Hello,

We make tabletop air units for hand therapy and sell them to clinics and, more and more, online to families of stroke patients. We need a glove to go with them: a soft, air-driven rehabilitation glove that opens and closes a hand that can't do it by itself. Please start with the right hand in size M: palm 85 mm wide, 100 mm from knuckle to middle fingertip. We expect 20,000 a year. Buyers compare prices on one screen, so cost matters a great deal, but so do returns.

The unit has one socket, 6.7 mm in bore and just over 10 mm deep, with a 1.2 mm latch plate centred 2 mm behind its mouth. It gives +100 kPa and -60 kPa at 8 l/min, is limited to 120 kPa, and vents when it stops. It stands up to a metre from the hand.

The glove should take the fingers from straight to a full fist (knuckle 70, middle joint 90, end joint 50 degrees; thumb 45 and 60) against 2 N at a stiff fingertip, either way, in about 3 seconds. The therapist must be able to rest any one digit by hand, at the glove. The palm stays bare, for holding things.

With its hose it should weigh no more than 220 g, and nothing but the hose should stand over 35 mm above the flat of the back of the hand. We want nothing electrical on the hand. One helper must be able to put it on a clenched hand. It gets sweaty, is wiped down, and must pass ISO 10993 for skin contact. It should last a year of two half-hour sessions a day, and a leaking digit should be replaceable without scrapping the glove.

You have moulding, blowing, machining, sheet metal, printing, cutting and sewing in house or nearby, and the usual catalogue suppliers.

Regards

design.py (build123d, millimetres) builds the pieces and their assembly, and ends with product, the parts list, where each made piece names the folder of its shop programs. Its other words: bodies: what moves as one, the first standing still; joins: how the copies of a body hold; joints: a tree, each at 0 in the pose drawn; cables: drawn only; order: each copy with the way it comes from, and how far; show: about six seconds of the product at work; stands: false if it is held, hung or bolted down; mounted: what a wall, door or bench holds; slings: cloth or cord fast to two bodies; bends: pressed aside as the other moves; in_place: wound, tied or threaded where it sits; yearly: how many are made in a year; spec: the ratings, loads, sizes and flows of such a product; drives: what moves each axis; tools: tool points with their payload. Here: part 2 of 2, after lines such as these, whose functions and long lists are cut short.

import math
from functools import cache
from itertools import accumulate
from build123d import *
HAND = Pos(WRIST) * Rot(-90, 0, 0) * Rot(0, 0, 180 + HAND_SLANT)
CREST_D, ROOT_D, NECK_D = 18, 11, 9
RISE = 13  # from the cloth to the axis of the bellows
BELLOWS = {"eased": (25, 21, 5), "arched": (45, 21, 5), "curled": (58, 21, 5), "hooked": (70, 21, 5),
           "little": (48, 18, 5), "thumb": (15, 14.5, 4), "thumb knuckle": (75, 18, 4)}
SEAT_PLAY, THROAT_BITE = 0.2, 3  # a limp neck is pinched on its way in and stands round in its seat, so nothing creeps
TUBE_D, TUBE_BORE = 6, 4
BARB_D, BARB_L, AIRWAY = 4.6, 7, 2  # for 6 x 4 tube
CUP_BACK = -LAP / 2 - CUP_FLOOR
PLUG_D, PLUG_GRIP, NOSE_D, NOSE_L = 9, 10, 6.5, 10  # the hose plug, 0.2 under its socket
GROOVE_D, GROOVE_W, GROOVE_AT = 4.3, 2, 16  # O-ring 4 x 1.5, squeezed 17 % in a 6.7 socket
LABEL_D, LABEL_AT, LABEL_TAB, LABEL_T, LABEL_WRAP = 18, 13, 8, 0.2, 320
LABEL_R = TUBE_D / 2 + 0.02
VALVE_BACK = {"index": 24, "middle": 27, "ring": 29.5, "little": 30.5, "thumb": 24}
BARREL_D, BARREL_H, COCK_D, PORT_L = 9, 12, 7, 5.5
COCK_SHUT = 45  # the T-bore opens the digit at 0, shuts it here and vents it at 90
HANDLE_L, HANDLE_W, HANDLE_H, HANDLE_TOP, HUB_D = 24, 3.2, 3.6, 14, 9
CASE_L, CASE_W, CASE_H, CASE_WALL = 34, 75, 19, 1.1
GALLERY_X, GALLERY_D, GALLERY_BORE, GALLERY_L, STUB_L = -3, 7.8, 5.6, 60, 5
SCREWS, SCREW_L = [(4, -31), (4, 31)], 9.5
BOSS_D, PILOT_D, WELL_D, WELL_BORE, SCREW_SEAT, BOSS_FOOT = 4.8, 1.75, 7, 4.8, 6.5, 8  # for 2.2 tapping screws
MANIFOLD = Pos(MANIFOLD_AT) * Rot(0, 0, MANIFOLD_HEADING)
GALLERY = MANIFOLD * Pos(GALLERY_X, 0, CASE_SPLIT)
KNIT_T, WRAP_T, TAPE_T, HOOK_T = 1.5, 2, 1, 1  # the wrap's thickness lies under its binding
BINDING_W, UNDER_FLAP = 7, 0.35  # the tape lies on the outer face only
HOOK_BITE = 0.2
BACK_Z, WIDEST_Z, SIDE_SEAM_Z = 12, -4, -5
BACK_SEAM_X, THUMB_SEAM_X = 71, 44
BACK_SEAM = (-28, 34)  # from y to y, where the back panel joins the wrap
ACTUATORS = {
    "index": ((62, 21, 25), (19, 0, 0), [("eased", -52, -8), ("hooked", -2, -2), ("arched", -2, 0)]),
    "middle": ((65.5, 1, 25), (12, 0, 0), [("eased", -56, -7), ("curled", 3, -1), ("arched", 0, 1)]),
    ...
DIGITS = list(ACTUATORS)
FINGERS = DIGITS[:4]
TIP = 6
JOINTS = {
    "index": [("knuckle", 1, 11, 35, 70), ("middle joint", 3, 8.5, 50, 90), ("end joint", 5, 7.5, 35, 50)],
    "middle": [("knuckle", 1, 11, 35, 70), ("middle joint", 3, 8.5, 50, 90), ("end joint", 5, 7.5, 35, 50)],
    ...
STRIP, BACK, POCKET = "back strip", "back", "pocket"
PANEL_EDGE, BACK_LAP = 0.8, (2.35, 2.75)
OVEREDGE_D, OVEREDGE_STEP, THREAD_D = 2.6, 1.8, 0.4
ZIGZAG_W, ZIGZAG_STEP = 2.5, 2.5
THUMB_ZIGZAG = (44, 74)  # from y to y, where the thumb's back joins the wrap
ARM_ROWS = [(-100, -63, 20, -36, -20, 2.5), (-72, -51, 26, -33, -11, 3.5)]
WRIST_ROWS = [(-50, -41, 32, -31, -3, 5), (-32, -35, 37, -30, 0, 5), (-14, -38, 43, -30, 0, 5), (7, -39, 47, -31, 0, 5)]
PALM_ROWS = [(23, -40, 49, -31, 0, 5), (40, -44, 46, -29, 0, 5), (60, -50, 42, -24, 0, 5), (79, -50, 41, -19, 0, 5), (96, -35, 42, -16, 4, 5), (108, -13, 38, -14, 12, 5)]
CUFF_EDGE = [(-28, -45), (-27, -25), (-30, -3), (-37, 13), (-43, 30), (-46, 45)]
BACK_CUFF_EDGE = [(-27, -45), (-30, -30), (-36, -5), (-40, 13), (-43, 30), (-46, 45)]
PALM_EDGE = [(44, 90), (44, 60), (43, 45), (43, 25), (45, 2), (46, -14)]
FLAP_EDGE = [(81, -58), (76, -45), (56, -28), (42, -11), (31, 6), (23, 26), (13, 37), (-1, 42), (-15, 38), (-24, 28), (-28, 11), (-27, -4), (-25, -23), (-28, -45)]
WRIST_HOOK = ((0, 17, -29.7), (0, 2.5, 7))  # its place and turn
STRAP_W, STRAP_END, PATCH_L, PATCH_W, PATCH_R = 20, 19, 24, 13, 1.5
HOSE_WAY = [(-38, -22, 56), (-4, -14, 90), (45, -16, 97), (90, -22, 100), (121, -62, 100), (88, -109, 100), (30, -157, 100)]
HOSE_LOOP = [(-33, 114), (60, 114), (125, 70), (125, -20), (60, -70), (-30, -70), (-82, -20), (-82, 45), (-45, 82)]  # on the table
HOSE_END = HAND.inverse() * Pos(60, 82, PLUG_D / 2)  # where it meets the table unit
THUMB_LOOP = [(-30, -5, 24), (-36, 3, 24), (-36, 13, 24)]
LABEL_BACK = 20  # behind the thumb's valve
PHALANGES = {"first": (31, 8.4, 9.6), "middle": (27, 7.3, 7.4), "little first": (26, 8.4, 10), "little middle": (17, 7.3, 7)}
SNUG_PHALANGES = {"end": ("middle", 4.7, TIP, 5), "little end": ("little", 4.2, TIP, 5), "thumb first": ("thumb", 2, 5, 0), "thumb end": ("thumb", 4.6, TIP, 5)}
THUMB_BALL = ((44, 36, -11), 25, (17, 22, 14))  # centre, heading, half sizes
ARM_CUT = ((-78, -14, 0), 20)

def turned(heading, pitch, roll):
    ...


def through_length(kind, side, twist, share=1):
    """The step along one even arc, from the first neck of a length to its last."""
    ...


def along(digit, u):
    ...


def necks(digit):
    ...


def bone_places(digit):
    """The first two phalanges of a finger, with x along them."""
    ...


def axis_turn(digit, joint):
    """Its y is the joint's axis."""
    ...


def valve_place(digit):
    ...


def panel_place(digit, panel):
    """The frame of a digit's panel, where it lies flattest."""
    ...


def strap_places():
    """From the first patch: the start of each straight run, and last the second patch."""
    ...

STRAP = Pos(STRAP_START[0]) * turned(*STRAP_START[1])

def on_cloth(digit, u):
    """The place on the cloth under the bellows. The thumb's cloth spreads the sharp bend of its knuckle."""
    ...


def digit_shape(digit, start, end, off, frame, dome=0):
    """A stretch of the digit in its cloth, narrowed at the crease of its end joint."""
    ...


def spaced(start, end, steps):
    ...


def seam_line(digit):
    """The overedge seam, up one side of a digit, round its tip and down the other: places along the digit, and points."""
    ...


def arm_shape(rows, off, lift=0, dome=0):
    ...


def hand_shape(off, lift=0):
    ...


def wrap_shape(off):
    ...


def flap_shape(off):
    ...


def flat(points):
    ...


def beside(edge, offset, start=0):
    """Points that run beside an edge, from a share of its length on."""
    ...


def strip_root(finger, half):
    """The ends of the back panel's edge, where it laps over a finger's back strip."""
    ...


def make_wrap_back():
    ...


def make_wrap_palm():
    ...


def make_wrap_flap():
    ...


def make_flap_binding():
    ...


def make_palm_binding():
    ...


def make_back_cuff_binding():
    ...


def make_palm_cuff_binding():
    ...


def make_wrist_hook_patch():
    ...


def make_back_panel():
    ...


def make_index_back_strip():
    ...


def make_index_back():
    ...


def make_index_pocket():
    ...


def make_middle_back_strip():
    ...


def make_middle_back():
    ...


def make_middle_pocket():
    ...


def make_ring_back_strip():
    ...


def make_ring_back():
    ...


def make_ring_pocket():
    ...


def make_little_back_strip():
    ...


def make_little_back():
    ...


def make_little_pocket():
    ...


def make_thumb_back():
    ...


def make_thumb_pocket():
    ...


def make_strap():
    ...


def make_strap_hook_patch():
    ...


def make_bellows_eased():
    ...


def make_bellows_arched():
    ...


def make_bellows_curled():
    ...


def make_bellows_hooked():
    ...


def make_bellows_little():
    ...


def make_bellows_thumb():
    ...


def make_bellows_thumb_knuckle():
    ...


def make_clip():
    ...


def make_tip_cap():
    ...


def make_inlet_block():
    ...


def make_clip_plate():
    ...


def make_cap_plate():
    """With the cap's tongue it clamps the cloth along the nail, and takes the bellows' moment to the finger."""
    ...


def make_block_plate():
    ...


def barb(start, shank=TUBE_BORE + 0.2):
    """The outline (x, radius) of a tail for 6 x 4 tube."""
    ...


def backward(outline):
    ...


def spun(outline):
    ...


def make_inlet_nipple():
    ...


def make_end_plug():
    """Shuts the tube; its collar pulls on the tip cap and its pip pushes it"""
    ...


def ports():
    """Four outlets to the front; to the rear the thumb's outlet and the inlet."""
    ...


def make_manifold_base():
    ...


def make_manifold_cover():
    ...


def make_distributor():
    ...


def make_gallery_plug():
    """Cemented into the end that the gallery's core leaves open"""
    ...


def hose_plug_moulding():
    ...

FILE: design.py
def make_hose_plug():
    """The O-ring's groove is turned, so that no parting line crosses it."""
    moulding = hose_plug_moulding()
    with BuildPart() as plug:
        add(moulding)
        with BuildSketch():
            with Locations((GROOVE_AT, GROOVE_D / 2)):
                Rectangle(GROOVE_W, NOSE_D, align=(Align.CENTER, Align.MIN))
        revolve(axis=Axis.X, mode=Mode.SUBTRACT)
    return plug.part


def make_valve_label():
    with BuildPart() as label:
        with BuildSketch() as tag:
            with Locations((0, -LABEL_AT)):
                Circle(LABEL_D / 2)
            Rectangle(LABEL_TAB, LABEL_AT, align=(Align.CENTER, Align.MAX))
        extrude(tag.sketch, LABEL_T)
        revolve(label.faces().sort_by(Axis.Y)[-1], Axis((0, 0, LABEL_T + LABEL_R), (1, 0, 0)), LABEL_WRAP)
    return label.part


# ---------------------------------------------------------------- bought parts

def make_valve_body():
    tail = [(PORT_L, TUBE_D / 2), *barb(PORT_L), (PORT_L + BARB_L, 0)]
    tails = spun(backward(tail) + tail)
    with BuildPart() as body:
        Cylinder(BARREL_D / 2, BARREL_H, rotation=(0, 0, 90))
        add(tails)
        Hole(COCK_D / 2)
        Cylinder(AIRWAY / 2, 30, rotation=(0, 90, 0), mode=Mode.SUBTRACT)
        # The vent, where the side barb is cut off
        Cylinder(AIRWAY / 2, BARREL_D, rotation=(90, 0, 0), align=(Align.CENTER, Align.CENTER, Align.MIN), mode=Mode.SUBTRACT)
    return body.part


def make_valve_plug():
    shoulder = BARREL_H / 2 + 0.05
    with BuildPart() as plug:
        Cylinder(COCK_D / 2 - 0.02, 2 * shoulder, rotation=(0, 0, -90))
        with BuildSketch(Plane.XY.offset(-shoulder)):
            Circle(BARREL_D / 2 - 0.5)
        extrude(amount=-1.5)
        with BuildSketch(Plane.XY.offset(shoulder)):
            Circle(HUB_D / 2)
        extrude(amount=HANDLE_TOP - shoulder)
        with BuildSketch(Plane.XY.offset(HANDLE_TOP)):
            SlotOverall(HANDLE_L, HANDLE_W)
        extrude(amount=-HANDLE_H)
        with Locations((0, 0, HANDLE_TOP)):
            Hole(2.8, 6)
        Cylinder(AIRWAY / 2, 10, rotation=(0, 90, 0), mode=Mode.SUBTRACT)
        # The third leg of the T turns to the digit as the handle turns to 90 degrees
        Cylinder(AIRWAY / 2 - 0.1, COCK_D, rotation=(-90, 0, 0), align=(Align.CENTER, Align.CENTER, Align.MIN), mode=Mode.SUBTRACT)
    return plug.part


def tube(start, first_run, way, end, last_run, sweeps=18):
    """6 x 4 tube that leaves start along its x, rounds the corners of its way and reaches end along its x."""
    a, b = Plane(start), Plane(end)
    leaves, arrives = a.origin + a.x_dir * first_run, b.origin - b.x_dir * last_run
    lead = min((arrives - leaves).length / 4, sweeps)
    corners = [leaves + a.x_dir * lead, *map(Vector, way), arrives - b.x_dir * lead]
    passes = [leaves, *((p + q) / 2 for p, q in zip(corners, corners[1:])), arrives]
    runs, last = [], a.origin
    for before, corner, after in zip(passes, corners, passes[1:]):
        leg = 0.9 * min((corner - before).length, (after - corner).length)
        into, out = (corner + (p - corner).normalized() * leg for p in (before, after))
        runs += [Edge.make_line(last, into), Edge.make_tangent_arc(into, corner - into, out)]
        last = out
    path = Wire([*runs, Edge.make_line(last, b.origin)])
    with BuildPart() as hose:
        with BuildSketch(Plane(a.origin, z_dir=a.x_dir)):
            Circle(TUBE_D / 2)
            Circle(TUBE_BORE / 2, mode=Mode.SUBTRACT)
        sweep(path=path)
    return hose.part


def stub_place(k):
    return GALLERY * ports()[k] * Pos(STUB_L, 0, 0)


def branch_tube(digit):
    start, end, run = stub_place(DIGITS.index(digit)), valve_place(digit) * Pos(-PORT_L, 0, 0), CASE_L / 2 - STUB_L - CASE_WALL
    if digit == "thumb":
        return tube(start, run + GALLERY_X, THUMB_LOOP, end, LABEL_BACK, 6)
    return tube(start, run - GALLERY_X, [], end, BARB_L - 3)


def make_supply_hose():
    loop = [(HAND.inverse() * Pos(x, y, TUBE_D / 2)).position for x, y in HOSE_LOOP]
    return tube(stub_place(5), CASE_L / 2 + GALLERY_X - STUB_L - CASE_WALL, HOSE_WAY + loop, HOSE_END, BARB_L)


def inlet_tube(digit):
    with BuildPart() as hose:
        with BuildSketch(Plane.YZ):
            Circle(TUBE_D / 2)
            Circle(TUBE_BORE / 2, mode=Mode.SUBTRACT)
        extrude(amount=VALVE_BACK[digit] - PORT_L + CUP_BACK)
    return hose.part


def make_screw():
    with BuildPart() as screw:
        with BuildSketch(Plane.XZ):
            Polygon((0, -SCREW_L), (0.2, -SCREW_L), (1.1, 1.76 - SCREW_L), (1.1, 0), (2.1, 0), (2.1, 1.06), (1.4, 1.83), (0, 1.83), align=None)
        revolve()
        with BuildSketch(Plane.XY.offset(0.85)):
            Rectangle(2.2, 0.5)
            Rectangle(0.5, 2.2)
        extrude(amount=1, mode=Mode.SUBTRACT)
    return screw.part


def make_o_ring():
    with BuildPart() as ring:
        Torus(2.75, 0.75)
    return ring.part


# ---------------------------------------------------------------- the wearer's hand, which the glove works on

def phalanx(kind):
    length, root, end = PHALANGES[kind]
    with BuildPart() as bone:
        with BuildSketch():
            with BuildLine():
                heel = CenterArc((0, 0), root, 90, 90)
                nose = CenterArc((length, 0), end, 0, 90)
                Line(heel @ 1, nose @ 0)
                Line(nose @ 1, heel @ 0)
            make_face()
        revolve(axis=Axis.X)
    return bone.part


def snug_phalanx(kind):
    digit, start, end, dome = SNUG_PHALANGES[kind]
    with BuildPart() as bone:
        add(digit_shape(digit, start, end, 0.3 - KNIT_T, along(digit, TIP), dome))
    return bone.part


def phalanx_kinds(digit):
    return {"thumb": ["thumb first", "thumb end"], "little": ["little first", "little middle", "little end"]}.get(digit, ["first", "middle", "end"])


def make_palm():
    (centre, heading, sizes), (cut_at, cut_heading) = THUMB_BALL, ARM_CUT
    ball = Pos(centre) * Rot(0, 0, heading) * scale(Solid.make_sphere(1), sizes)
    roots = [tuple(p.position)[:2] for finger in FINGERS[::-1] for p in strip_root(finger, 9)]
    knuckles = flat([(x, y, 1) for x, y in [(BACK_SEAM_X, -60), *roots, (roots[-1][0] - 4, 50), (130, 50), (130, -60)]])
    with BuildPart() as palm:
        add(arm_shape(ARM_ROWS + WRIST_ROWS + PALM_ROWS, -WRAP_T, dome=8))
        split(bisect_by=Plane(Pos(cut_at) * turned(cut_heading, 90, 0)))
        add(ball)
        extrude(knuckles, 20, dir=(0, 0, 1), mode=Mode.SUBTRACT)
    return palm.part


# ---------------------------------------------------------------- copies

LENGTHS = [(d, 2 * k, kind, side) for d in DIGITS for k, (kind, side, _) in enumerate(ACTUATORS[d][2])]
CLIPS = [(d, k) for d in DIGITS for k in range(1, TIP)]


def length_places(kind):
    return [HAND * along(d, u) * Rot(side, 0, 0) * through_length(kind, 0, 0, 0.5) for d, u, own, side in LENGTHS if own == kind]


if __name__ == "__main__":
    eased, arched, curled, hooked = make_bellows_eased(), make_bellows_arched(), make_bellows_curled(), make_bellows_hooked()
    little, thumb, thumb_knuckle = make_bellows_little(), make_bellows_thumb(), make_bellows_thumb_knuckle()
    clip, cap, end_plug, block, nipple = make_clip(), make_tip_cap(), make_end_plug(), make_inlet_block(), make_inlet_nipple()
    clip_plate, cap_plate, block_plate = make_clip_plate(), make_cap_plate(), make_block_plate()
    valve_body, valve_plug, screw, patch = make_valve_body(), make_valve_plug(), make_screw(), make_strap_hook_patch()
    bones = {kind: phalanx(kind) for kind in PHALANGES} | {kind: snug_phalanx(kind) for kind in SNUG_PHALANGES}
    assembly = Compound(children=[
        HAND * make_wrap_back(),  # Wrap back-1
        HAND * make_wrap_palm(),  # Wrap palm-1
        HAND * make_wrap_flap(),  # Wrap flap-1
        HAND * make_flap_binding(),  # Flap binding-1
        HAND * make_palm_binding(),  # Palm binding-1
        HAND * make_back_cuff_binding(),  # Back cuff binding-1
        HAND * make_palm_cuff_binding(),  # Palm cuff binding-1
        HAND * Pos(WRIST_HOOK[0]) * turned(*WRIST_HOOK[1]) * Pos(0, 0, HOOK_BITE) * make_wrist_hook_patch(),  # Wrist hook patch-1
        HAND * make_back_panel(),  # Back panel-1
        HAND * panel_place("index", STRIP) * make_index_back_strip(),  # Index back strip-1
        HAND * panel_place("index", BACK) * make_index_back(),  # Index back-1
        HAND * panel_place("index", POCKET) * make_index_pocket(),  # Index pocket-1
        HAND * panel_place("middle", STRIP) * make_middle_back_strip(),  # Middle back strip-1
        HAND * panel_place("middle", BACK) * make_middle_back(),  # Middle back-1
        HAND * panel_place("middle", POCKET) * make_middle_pocket(),  # Middle pocket-1
        HAND * panel_place("ring", STRIP) * make_ring_back_strip(),  # Ring back strip-1
        HAND * panel_place("ring", BACK) * make_ring_back(),  # Ring back-1
        HAND * panel_place("ring", POCKET) * make_ring_pocket(),  # Ring pocket-1
        HAND * panel_place("little", STRIP) * make_little_back_strip(),  # Little back strip-1
        HAND * panel_place("little", BACK) * make_little_back(),  # Little back-1
        HAND * panel_place("little", POCKET) * make_little_pocket(),  # Little pocket-1
        HAND * panel_place("thumb", BACK) * make_thumb_back(),  # Thumb back-1
        HAND * panel_place("thumb", POCKET) * make_thumb_pocket(),  # Thumb pocket-1
        HAND * STRAP * make_strap(),  # Strap-1
        *[HAND * STRAP * strap_places()[k] * Pos(0, 0, -HOOK_T) * patch for k in (0, -1)],  # Strap hook patch
        *[place * eased for place in length_places("eased")],  # Bellows eased
        *[place * arched for place in length_places("arched")],  # Bellows arched
        *[place * curled for place in length_places("curled")],  # Bellows curled
        *[place * hooked for place in length_places("hooked")],  # Bellows hooked
        *[place * little for place in length_places("little")],  # Bellows little
        *[place * thumb for place in length_places("thumb")],  # Bellows thumb
        *[place * thumb_knuckle for place in length_places("thumb knuckle")],  # Bellows thumb knuckle
        *[HAND * along(d, k) * clip for d, k in CLIPS],  # Clip
        *[HAND * along(d, k) * clip_plate for d, k in CLIPS],  # Clip plate
        *[HAND * along(d, TIP) * cap for d in DIGITS],  # Tip cap
        *[HAND * along(d, TIP) * cap_plate for d in DIGITS],  # Cap plate
        *[HAND * along(d, TIP) * Rot(0, 0, 180) * end_plug for d in DIGITS],  # End plug
        *[HAND * along(d, 0) * block for d in DIGITS],  # Inlet block
        *[HAND * along(d, 0) * block_plate for d in DIGITS],  # Block plate
        *[HAND * along(d, 0) * nipple for d in DIGITS],  # Inlet nipple
        *[HAND * valve_place(d) * Pos(PORT_L, 0, 0) * inlet_tube(d) for d in ("index", "thumb")],  # Inlet tube
        HAND * valve_place("middle") * Pos(PORT_L, 0, 0) * inlet_tube("middle"),  # Middle inlet tube-1
        HAND * valve_place("ring") * Pos(PORT_L, 0, 0) * inlet_tube("ring"),  # Ring inlet tube-1
        HAND * valve_place("little") * Pos(PORT_L, 0, 0) * inlet_tube("little"),  # Little inlet tube-1
        *[HAND * valve_place(d) * valve_body for d in DIGITS],  # Valve body
        *[HAND * valve_place(d) * valve_plug for d in DIGITS],  # Valve plug
        HAND * branch_tube("index"),  # Index tube-1
        HAND * branch_tube("middle"),  # Middle tube-1
        HAND * branch_tube("ring"),  # Ring tube-1
        HAND * branch_tube("little"),  # Little tube-1
        HAND * branch_tube("thumb"),  # Thumb tube-1
        HAND * valve_place("thumb") * Pos(-LABEL_BACK, 0, LABEL_T + LABEL_R) * Rot(0, 180, 0) * make_valve_label(),  # Valve label-1
        HAND * MANIFOLD * make_manifold_base(),  # Manifold base-1
        HAND * MANIFOLD * make_manifold_cover(),  # Manifold cover-1
        HAND * GALLERY * make_distributor(),  # Distributor-1
        HAND * GALLERY * Pos(0, -GALLERY_L / 2, 0) * Rot(-90, 0, 0) * make_gallery_plug(),  # Gallery plug-1
        *[HAND * MANIFOLD * Pos(x, y, SCREW_SEAT) * Rot(180, 0, 0) * screw for x, y in SCREWS],  # Screw
        HAND * make_supply_hose(),  # Supply hose-1
        HAND * HOSE_END * make_hose_plug(),  # Hose plug-1
        HAND * HOSE_END * Pos(GROOVE_AT, 0, 0) * Rot(0, 90, 0) * make_o_ring(),  # O-ring-1
        HAND * make_palm(),  # Wearer palm-1
        *[HAND * bone_places(f)[0] * bones["first"] for f in FINGERS[:3]],  # Wearer first phalanx
        *[HAND * bone_places(f)[1] * bones["middle"] for f in FINGERS[:3]],  # Wearer middle phalanx
        *[HAND * along(f, TIP) * bones["end"] for f in FINGERS[:3]],  # Wearer end phalanx
        HAND * bone_places("little")[0] * bones["little first"],  # Wearer little first phalanx-1
        HAND * bone_places("little")[1] * bones["little middle"],  # Wearer little middle phalanx-1
        HAND * along("little", TIP) * bones["little end"],  # Wearer little end phalanx-1
        HAND * along("thumb", TIP) * bones["thumb first"],  # Wearer thumb first phalanx-1
        HAND * along("thumb", TIP) * bones["thumb end"],  # Wearer thumb end phalanx-1
    ])


# ---------------------------------------------------------------- how it holds, moves and goes together

def spot(place, *local):
    return [round(v, 3) for v in (HAND * place * Pos(*local or (0, 0, 0))).position]


def toward(place, *local):
    plane = Plane(HAND * place)
    return [round(v, 5) for v in (plane.from_local_coords(local) - plane.origin).normalized()]


def of(digit, piece):
    """The digit's copy of a piece that each digit has once."""
    return f"{piece}-{DIGITS.index(digit) + 1}"


def lengths_of(digit):
    return [f"Bellows {kind}-{sum(s[2] == kind for s in LENGTHS[:n + 1])}" for n, (d, _, kind, _) in enumerate(LENGTHS) if d == digit]


def at_necks(digit, first, inner, last):
    return [of(digit, first), *(f"{inner}-{n + 1}" for n, (d, _) in enumerate(CLIPS) if d == digit), of(digit, last)]


def inlet_of(digit):
    return {"index": "Inlet tube-1", "thumb": "Inlet tube-2"}.get(digit, f"{digit.title()} inlet tube-1")


def cloths_of(digit):
    return [f"{digit.title()} {part}-1" for part in (STRIP, BACK, POCKET)[digit == "thumb":]]


def bones_of(digit):
    return [f"Wearer {kind} phalanx-1" if digit in ("little", "thumb") else of(digit, f"Wearer {kind} phalanx") for kind in phalanx_kinds(digit)]


def links_of(digit):
    return ["hand", *(f"{digit} {kind.split()[-1]} phalanx" for kind in phalanx_kinds(digit))]


def link_at(digit, u):
    return links_of(digit)[sum(joint[1] < u for joint in JOINTS[digit])]


def body_at(digit, u):
    """The clip on the crown of a joint rides on the cloth, half way between the joint's two links."""
    return next((f"{digit} {name} crown" for name, at, *_ in JOINTS[digit] if at == round(u) and abs(u - at) < 0.4), link_at(digit, u))


def thread(stitches, finish):
    """A thread through its stitches, each a body and a point on the hand."""
    points = [(HAND * Pos(at)).position for _, at in stitches]
    ways = [(b - a).normalized() for a, b in zip(points[:1] + points, points[1:] + points[-1:])]
    return {"d": THREAD_D, "finish": finish, "through": [[body, list(at), list(way)] for (body, _), at, way in zip(stitches, points, ways)]}


def zigzag(line, finish, lay):
    """A zigzag seam about a flat line; lay gives each stitch's place on the cloth, or none beyond the cloth's side seam."""
    count = round(line.length / ZIGZAG_STEP)
    stitches = [line @ (k / count) + Vector(0, 0, (-1) ** k * ZIGZAG_W / 2).cross(line % (k / count)) for k in range(count + 1)]
    return thread([("hand", place.position) for place in map(lay, stitches) if place is not None], finish)

def overedge(digit):
    """The roll of an overedge seam, and the thread that loops round it."""
    places, points = zip(*seam_line(digit))
    line, loops = Edge.make_spline(list(points)), []
    nearest = lambda at: min(zip(places, points), key=lambda knot: (knot[1] - at).length)[0]
    roll = [(body_at(digit, nearest(at)), at) for at in line.positions(spaced(0, 1, round(line.length / 5)))]
    run = line.positions(spaced(0, 1, 4 * round(line.length / OVEREDGE_STEP)))
    for k, (at, ahead) in enumerate(zip(run, run[1:])):
        u, way = nearest(at), ahead - at
        out = way.cross(on_cloth(digit, min(u, TIP)).z_dir).normalized().rotate(Axis((0, 0, 0), way), 90 * k)
        loops.append((body_at(digit, u), at + out * OVEREDGE_D / 2))
    return [{**thread(roll, THREAD), "d": OVEREDGE_D}, thread(loops, LOOPER_THREAD)]


def laid_on(shape, side):
    """Lays a stitch on the back (1) or the palm side (-1) of a shape."""
    def lay(stitch):
        hits = shape.find_intersection_points(Axis(stitch + Vector(0, 0, side * 100), (0, 0, -side)))
        return next((Pos(at + normal * THREAD_D / 2) for at, normal in hits if side * (at.Z - SIDE_SEAM_Z) > 0), None)

    return lay


def put(copy, place, *way, travel=25):
    return {"put": [copy], "from": toward(place, *way), "travel": travel}


# The two 21 mm sections over a joint each run from 11.5 to 28 mm, of some 40 that their folds hold. They stay round down to -100 kPa, in the fist to -80.
# N m at knuckle and middle joint, after the folds' own spring, on finger and cloth together:
# at -60 kPa 0.29 and 0.26 in the fist, 0.22 and 0.2 at mid-stroke, 0.16 and 0.14 dead straight; at +100 kPa 0.29 and 0.25 at mid-stroke, 0.2 and 0.15 in the fist.
# On a finger that does not yield, +100 kPa arches a section 4 to 6 mm away from the hand; the arch grows steadily up to the limit, and the wall stretches 7 %.
PRESSURE_LIMIT, THRUST, ARCH_LIFT = 1.2, 25, 18  # bar; N along a bellows at that pressure, more than the 17 of a cramped finger; N under a clip's jaw
# For each joint: N m either way, from the fist to some 10 degrees short of straight (17 at worst); N m to bend at mid-stroke; degrees a second.
RATINGS = [(0.17, 0.28, 45), (0.15, 0.25, 60), (0.12, 0.2, 35)]
THUMB_RATINGS = [(0.17, 0.28, 30), (0.15, 0.25, 40)]
PINCH = 0.75  # the share of the stroke at which the thumb meets the side of the index finger, when its valve is open
FLAT = Location()
THREAD, LOOPER_THREAD, BLACK_THREAD = "#22306e fabric", "#2f55b8 fabric", "#1e1e1e fabric"

bodies, joints, slings, bends, drives, flows, tools, seams = {"hand": []}, [], [], [], [], [], [], []
joins = [[a + "-1", b + "-1", "sew"] for a, b in (
    ("Wrap palm", "Wrap back"), ("Wrap flap", "Wrap back"), ("Back panel", "Wrap back"), ("Flap binding", "Wrap flap"), ("Palm binding", "Wrap palm"),
    ("Back cuff binding", "Wrap back"), ("Palm cuff binding", "Wrap palm"), ("Wrist hook patch", "Wrap flap"), ("Manifold base", "Wrap back"))]
joins += [["Strap hook patch-1", "Strap-1", "sew"], ["Strap hook patch-2", "Strap-1", "sew"],
          ["Strap-1", "Wrap flap-1", "tie"], ["Strap hook patch-2", "Wrap palm-1", "tie"],
          ["Gallery plug-1", "Distributor-1", "glue"], ["Valve label-1", "Thumb tube-1", "glue"],
          ["Supply hose-1", "Distributor-1", "press"], ["Supply hose-1", "Hose plug-1", "press"]]
sewing = [{"put": ["Wrap back-1"]}, put("Back cuff binding-1", FLAT, 0, 0, 1), put("Back panel-1", FLAT, 0, 0, 1)]
closing = [put(name + "-1", FLAT, 0, 0, -1, travel=40) for name in ("Wrap palm", "Palm binding", "Palm cuff binding", "Wrist hook patch", "Wrap flap", "Flap binding")]
mounting, pockets = [], []

for digit in DIGITS:
    places, lengths, (*strips, back, pocket), links, bones = necks(digit), lengths_of(digit), cloths_of(digit), links_of(digit), bones_of(digit)
    mounts, plates = at_necks(digit, "Inlet block", "Clip", "Tip cap"), at_necks(digit, "Block plate", "Clip plate", "Cap plate")
    valve, cock, inlet, branch = of(digit, "Valve body"), of(digit, "Valve plug"), inlet_of(digit), f"{digit.title()} tube-1"
    fused = [of(digit, "Inlet nipple"), *lengths, of(digit, "End plug")]
    for k in range(TIP + 1):
        bodies.setdefault(body_at(digit, k), []).extend([mounts[k], plates[k]])
    for j, (name, u, depth, drawn, full) in enumerate(JOINTS[digit]):
        rated, peak, speed = (THUMB_RATINGS if digit == "thumb" else RATINGS)[j]
        crown, over = body_at(digit, u), int(u / 2)
        bodies[crown].append(lengths[over])
        bodies[links[j + 1]].append(bones[j])
        # The hinges are the wearer's; the cloth and the bellows bend with them.
        hinge = {"type": "hinge", "on": links[j], "at": spot(along(digit, u), 0, 0, -RISE - depth), "axis": toward(axis_turn(digit, j), 0, 1, 0), "flexes": bones[j]}
        if crown not in links:
            joints.append({**hinge, "name": crown, "moves": crown, "range": [-drawn / 2, (full - drawn) / 2]})
            bends.append([back if u > BACK_LAP[0] else strips[0], plates[u]])
        joints.append({**hinge, "name": f"{digit} {name}", "moves": links[j + 1], "range": [-drawn, full - drawn]})
        slings.append([lengths[over], links[j], links[j + 1]])  # it is fast to both links, and its folds open and close
        # A digit's lengths are one chamber and all digits share one pressure; a drive a joint: its length pushes off the mount behind and turns the phalanx ahead
        drives.append({"joint": f"{digit} {name}", "by": [mounts[2 * over], bones[j]], "rated": rated, "peak": peak, "speed": speed})
    bodies[links[-1]].append(fused[-1])
    bodies[links[-2]] += [back, pocket]
    bodies[links[1]] += strips
    slings += [[name, links[-3], links[-1]] for name in (back, pocket)] + [[name, *links[:2]] for name in strips]
    for mount, plate, held in zip(mounts, plates, [fused[0], *(lengths[k // 2] for k in range(TIP - 1)), fused[-1]]):
        joins += [[plate, mount, "weld"], [held, mount, "snap"]]
    joins += [[a, b, "weld"] for a, b in zip(fused, fused[1:])]
    joins += [[a, b, "sew"] for a, b in zip(cloths_of(digit), ["Wrap back-1" if digit in ("little", "thumb") else "Back panel-1", *cloths_of(digit)])]
    joins += [[inlet, fused[0], "press"], [inlet, valve, "press"], [branch, valve, "press"], [branch, "Distributor-1", "press"]]
    bodies[f"{digit} valve plug"] = [cock]
    joints.append({"name": f"{digit} valve", "type": "hinge", "on": "hand", "moves": f"{digit} valve plug", "at": spot(valve_place(digit)),
                   "axis": toward(valve_place(digit), 0, 0, -1), "range": [0, 90], "holds_by": [valve, cock]})
    flows.append({"of": "air", "bar": 1, "in": spot(HOSE_END, PLUG_GRIP + NOSE_L - 1, 0, 0), "out": spot(places[-1], -2, 0, 0),
                  "open": {f"{digit} valve": 0}, "shut": {f"{digit} valve": COCK_SHUT}, "bore": 1.6})
    seams += overedge(digit)
    tools.append({"on": mounts[-1], "at": spot(places[-1], 0, 0, -RISE - 5), "payload_kg": 0.2})

    steps = [{"put": [fused[0]]}, *(put(name, place, 1, 0, 0, travel=8) for name, place in zip(fused[1:], places[::2]))]
    steps += [put(inlet, places[0], -1, 0, 0), {**put(valve, places[0], -1, 0, 0), "put": [valve, cock]}]
    # The fused tube is leak-tested and takes its mounts from the side; the plates are welded on while the back still lies open, and then the pocket is sewn on.
    steps += [put(mount, place, 0, 1, 0, travel=20) for mount, place in zip(mounts, places)]
    sewing += [put(name, panel_place(digit, STRIP), 0, 0, -1) for name in strips] + [put(back, places[2], 1, 0, 1)]
    mounting += [{"group": f"{digit} actuator", "steps": steps}, put(f"@{digit} actuator", places[3], 0, 0, 1, travel=20)]
    mounting += [put(plate, place, 0, 0, -1, travel=8) for plate, place in zip(plates, places)]
    pockets.append(put(pocket, panel_place(digit, POCKET), 0, 0, -1, travel=10))

for end in (STRAP, STRAP * strap_places()[-1]):
    box = Face.make_rect(PATCH_L - 1, PATCH_W - 4).outer_wire()
    seams.append({"d": THREAD_D, "finish": THREAD,
                  "through": [["hand", spot(end * Pos(0, 0, KNIT_T), *(side @ s)), toward(end, *(side % s))] for side in box.order_edges() for s in (0.04, 0.96)]})

for edge, way, start, shape, side in ((FLAP_EDGE, 1, 0, flap_shape(TAPE_T), -1), (PALM_EDGE, -1, 0, wrap_shape(TAPE_T), -1),
                                      (BACK_CUFF_EDGE, -1, 0, hand_shape(TAPE_T), 1), (CUFF_EDGE, -1, UNDER_FLAP, hand_shape(TAPE_T), -1)):
    seams.append(zigzag(Edge.make_spline(beside(edge, way * (BINDING_W - ZIGZAG_W / 2 - THREAD_D), start)), BLACK_THREAD, laid_on(shape, side)))
seams.append(zigzag(Edge.make_line(*((THUMB_SEAM_X - ZIGZAG_W / 2, y) for y in THUMB_ZIGZAG)), THREAD, laid_on(wrap_shape(0), 1)))
seams.append(zigzag(Edge.make_line(*((BACK_SEAM_X, y) for y in BACK_SEAM)), THREAD, laid_on(hand_shape(0), 1)))
tubing = [{"put": ["Distributor-1"]}, put("Gallery plug-1", GALLERY, 0, -1, 0)]
tubing += [put(name, stub_place(k), 1, 0, 0) for k, name in enumerate([*(f"{d.title()} tube-1" for d in DIGITS), "Supply hose-1"])]
tubing += [put("Hose plug-1", HOSE_END, 1, 0, 0, travel=15), put("O-ring-1", HOSE_END, 1, 0, 0, travel=10), put("Manifold base-1", MANIFOLD, 0, 0, -1)]


def flexed(share, digits=DIGITS):
    """One pressure takes every digit whose valve is open through the same share of its stroke."""
    angles = {f"{d} {name}": round(share * full) - drawn for d in digits for name, _, _, drawn, full in JOINTS[d]}
    return angles | {f"{joint} crown": angle / 2 for joint, angle in angles.items() if f"{joint} crown" in bodies}


def valves(angle, *digits):
    return {f"{d} valve": angle for d in digits}


def made(material, finish, *names, **more):
    return {name: {"folder": name.lower().replace(" ", "_"), "material": material, "finish": finish, **more} for name in names}


def hose(length):
    return {"bought": f"soft polyurethane air tube 6 x 4, {length} long", "material": "TPU", "finish": "black rubber", "flexible": True}


TAPE = {"bought": "elastic binding tape, cut to length from the roll", "material": "fabric", "finish": "#242424 fabric"}
STOPCOCK = {"bought": "three-way plastic stopcock valve, T-bore, quarter turn, barbs for 4 mm tube, side barb cut off", "material": "PP", "finish": "white plastic"}
WEARER = {"bought": "soft dummy hand with jointed fingers", "material": "silicone", "finish": "#d59a82 rubber", "prop": True}

product = {
    "name": "Soft pneumatic rehabilitation glove",
    "yearly": 20000,
    "pieces": {
        **made("fabric", "#161616 fabric", "Wrap back", "Wrap palm", "Wrap flap", "Wrist hook patch", "Strap hook patch"),
        **{name: TAPE for name in ("Flap binding", "Palm binding", "Back cuff binding", "Palm cuff binding")},
        **made("fabric", "#3338a8 fabric", "Back panel", *(name[:-2] for d in DIGITS for name in cloths_of(d)), flexible=True),
        **made("fabric", "#1c36a8 fabric", "Strap"),
        **made("PP", "black plastic", *(f"Bellows {kind}" for kind in BELLOWS), flexible=True),
        **made("PP", "black plastic", "Inlet nipple", "End plug"),
        **made("ABS", "black plastic", "Clip", "Tip cap", "Inlet block", "Manifold base", "Manifold cover", "Distributor", "Gallery plug", "Clip plate", "Cap plate", "Block plate"),
        **made("acetal (POM)", "white plastic", "Hose plug"),
        **made("PET", "white plastic", "Valve label", flexible=True),
        "Valve body": {**STOPCOCK, "grams": 0.8},
        "Valve plug": {**STOPCOCK, "grams": 1},
        "Inlet tube": hose(15), "Middle inlet tube": hose(18), "Ring inlet tube": hose(20), "Little inlet tube": hose(21),
        "Index tube": hose(34), "Middle tube": hose(31), "Ring tube": hose(26), "Little tube": hose(21), "Thumb tube": hose(80), "Supply hose": hose(1100),
        "Screw": {"bought": "TAPPING 2.2x9.5"},
        "O-ring": {"bought": "ORING 4x1.5", "material": "rubber NBR"},
        "Wearer palm": WEARER,
        **{f"Wearer {kind} phalanx": WEARER for kind in [*PHALANGES, *SNUG_PHALANGES]},
    },
    "bodies": bodies,
    "joins": joins,
    "joints": joints,
    "slings": slings,
    "bends": bends,
    "drives": drives,
    "tools": tools,
    # Supply: one air line, +100 / -60 kPa at 8 l/min, from the table unit through the hose plug, the distributor and a hand valve
    # to each bellows. The unit limits the pressure and vents when it stops; a shut valve keeps its digit's air, a quarter turn vents it. The glove has no wire or sensor.
    "cables": seams,
    "order": [
        *sewing,
        *mounting,
        *pockets,
        {"group": "tubing", "steps": tubing},
        put("@tubing", MANIFOLD, -1, 0, 0),  # its tubes go straight onto the valves; the open base is then sewn on between them
        {"put": ["Manifold cover-1"], "path": [toward(MANIFOLD, 0, 0, 1), [15 * v for v in toward(MANIFOLD, -1, 0, 4.5)]]},  # in under the little finger's handle
        put("Screw-1", MANIFOLD, 0, 0, -1),
        put("Screw-2", MANIFOLD, 0, 0, -1),  # through the hole in the wrap
        *closing,
        {"put": ["Valve label-1"], "in_place": "wound"},
        # The hand goes in finger by finger, and the strap has its patches before it is wound on
        {"put": ["Wearer palm-1", *(name for d in DIGITS for name in bones_of(d))], "from": toward(FLAT, -1, 0, -0.6), "travel": 120},
        put("Strap hook patch-1", STRAP, 0, 0, 1, travel=10),
        put("Strap hook patch-2", STRAP * strap_places()[-1], 0, 0, 1, travel=10),
        {"put": ["Strap-1"], "in_place": "wound"},
    ],
    "show": [
        {"move": flexed(0), "seconds": 1.6},
        {"move": flexed(PINCH), "seconds": 1.6},
        {"move": flexed(0), "seconds": 1.6},
        {"move": valves(COCK_SHUT, "thumb"), "seconds": 0.5},  # its trapped vacuum keeps the thumb straight and clear of the fist
        {"move": flexed(1, FINGERS), "seconds": 2.2},
        {"move": flexed(0, FINGERS), "seconds": 2.2},
        {"move": valves(COCK_SHUT, "index", "middle"), "seconds": 0.5},  # shut, not vented, so they stay straight too
        {"move": flexed(1, FINGERS[2:]), "seconds": 2.2},
    ],
    "stands": False,
    "mounted": ["Wearer palm-1"],  # the wearer's arm carries it
    "spec": {
        "grams": 170,
        "flows": flows,
        "loads": [{"in": "Bellows hooked-1", "bar": PRESSURE_LIMIT}, {"in": "Distributor-1", "bar": PRESSURE_LIMIT},
                  {"on": "Tip cap-1", "newtons": THRUST, "way": toward(necks("index")[-1], 1, 0, 0)},
                  {"on": "Inlet block-1", "newtons": THRUST, "way": toward(necks("index")[0], -1, 0, 0)},
                  {"on": "Clip-3", "newtons": ARCH_LIFT, "way": toward(necks("index")[3], 0, 0, 1), "at": spot(necks("index")[3], 0, 0, (NECK_D + SEAT_PLAY) / 2)}],
    },
}
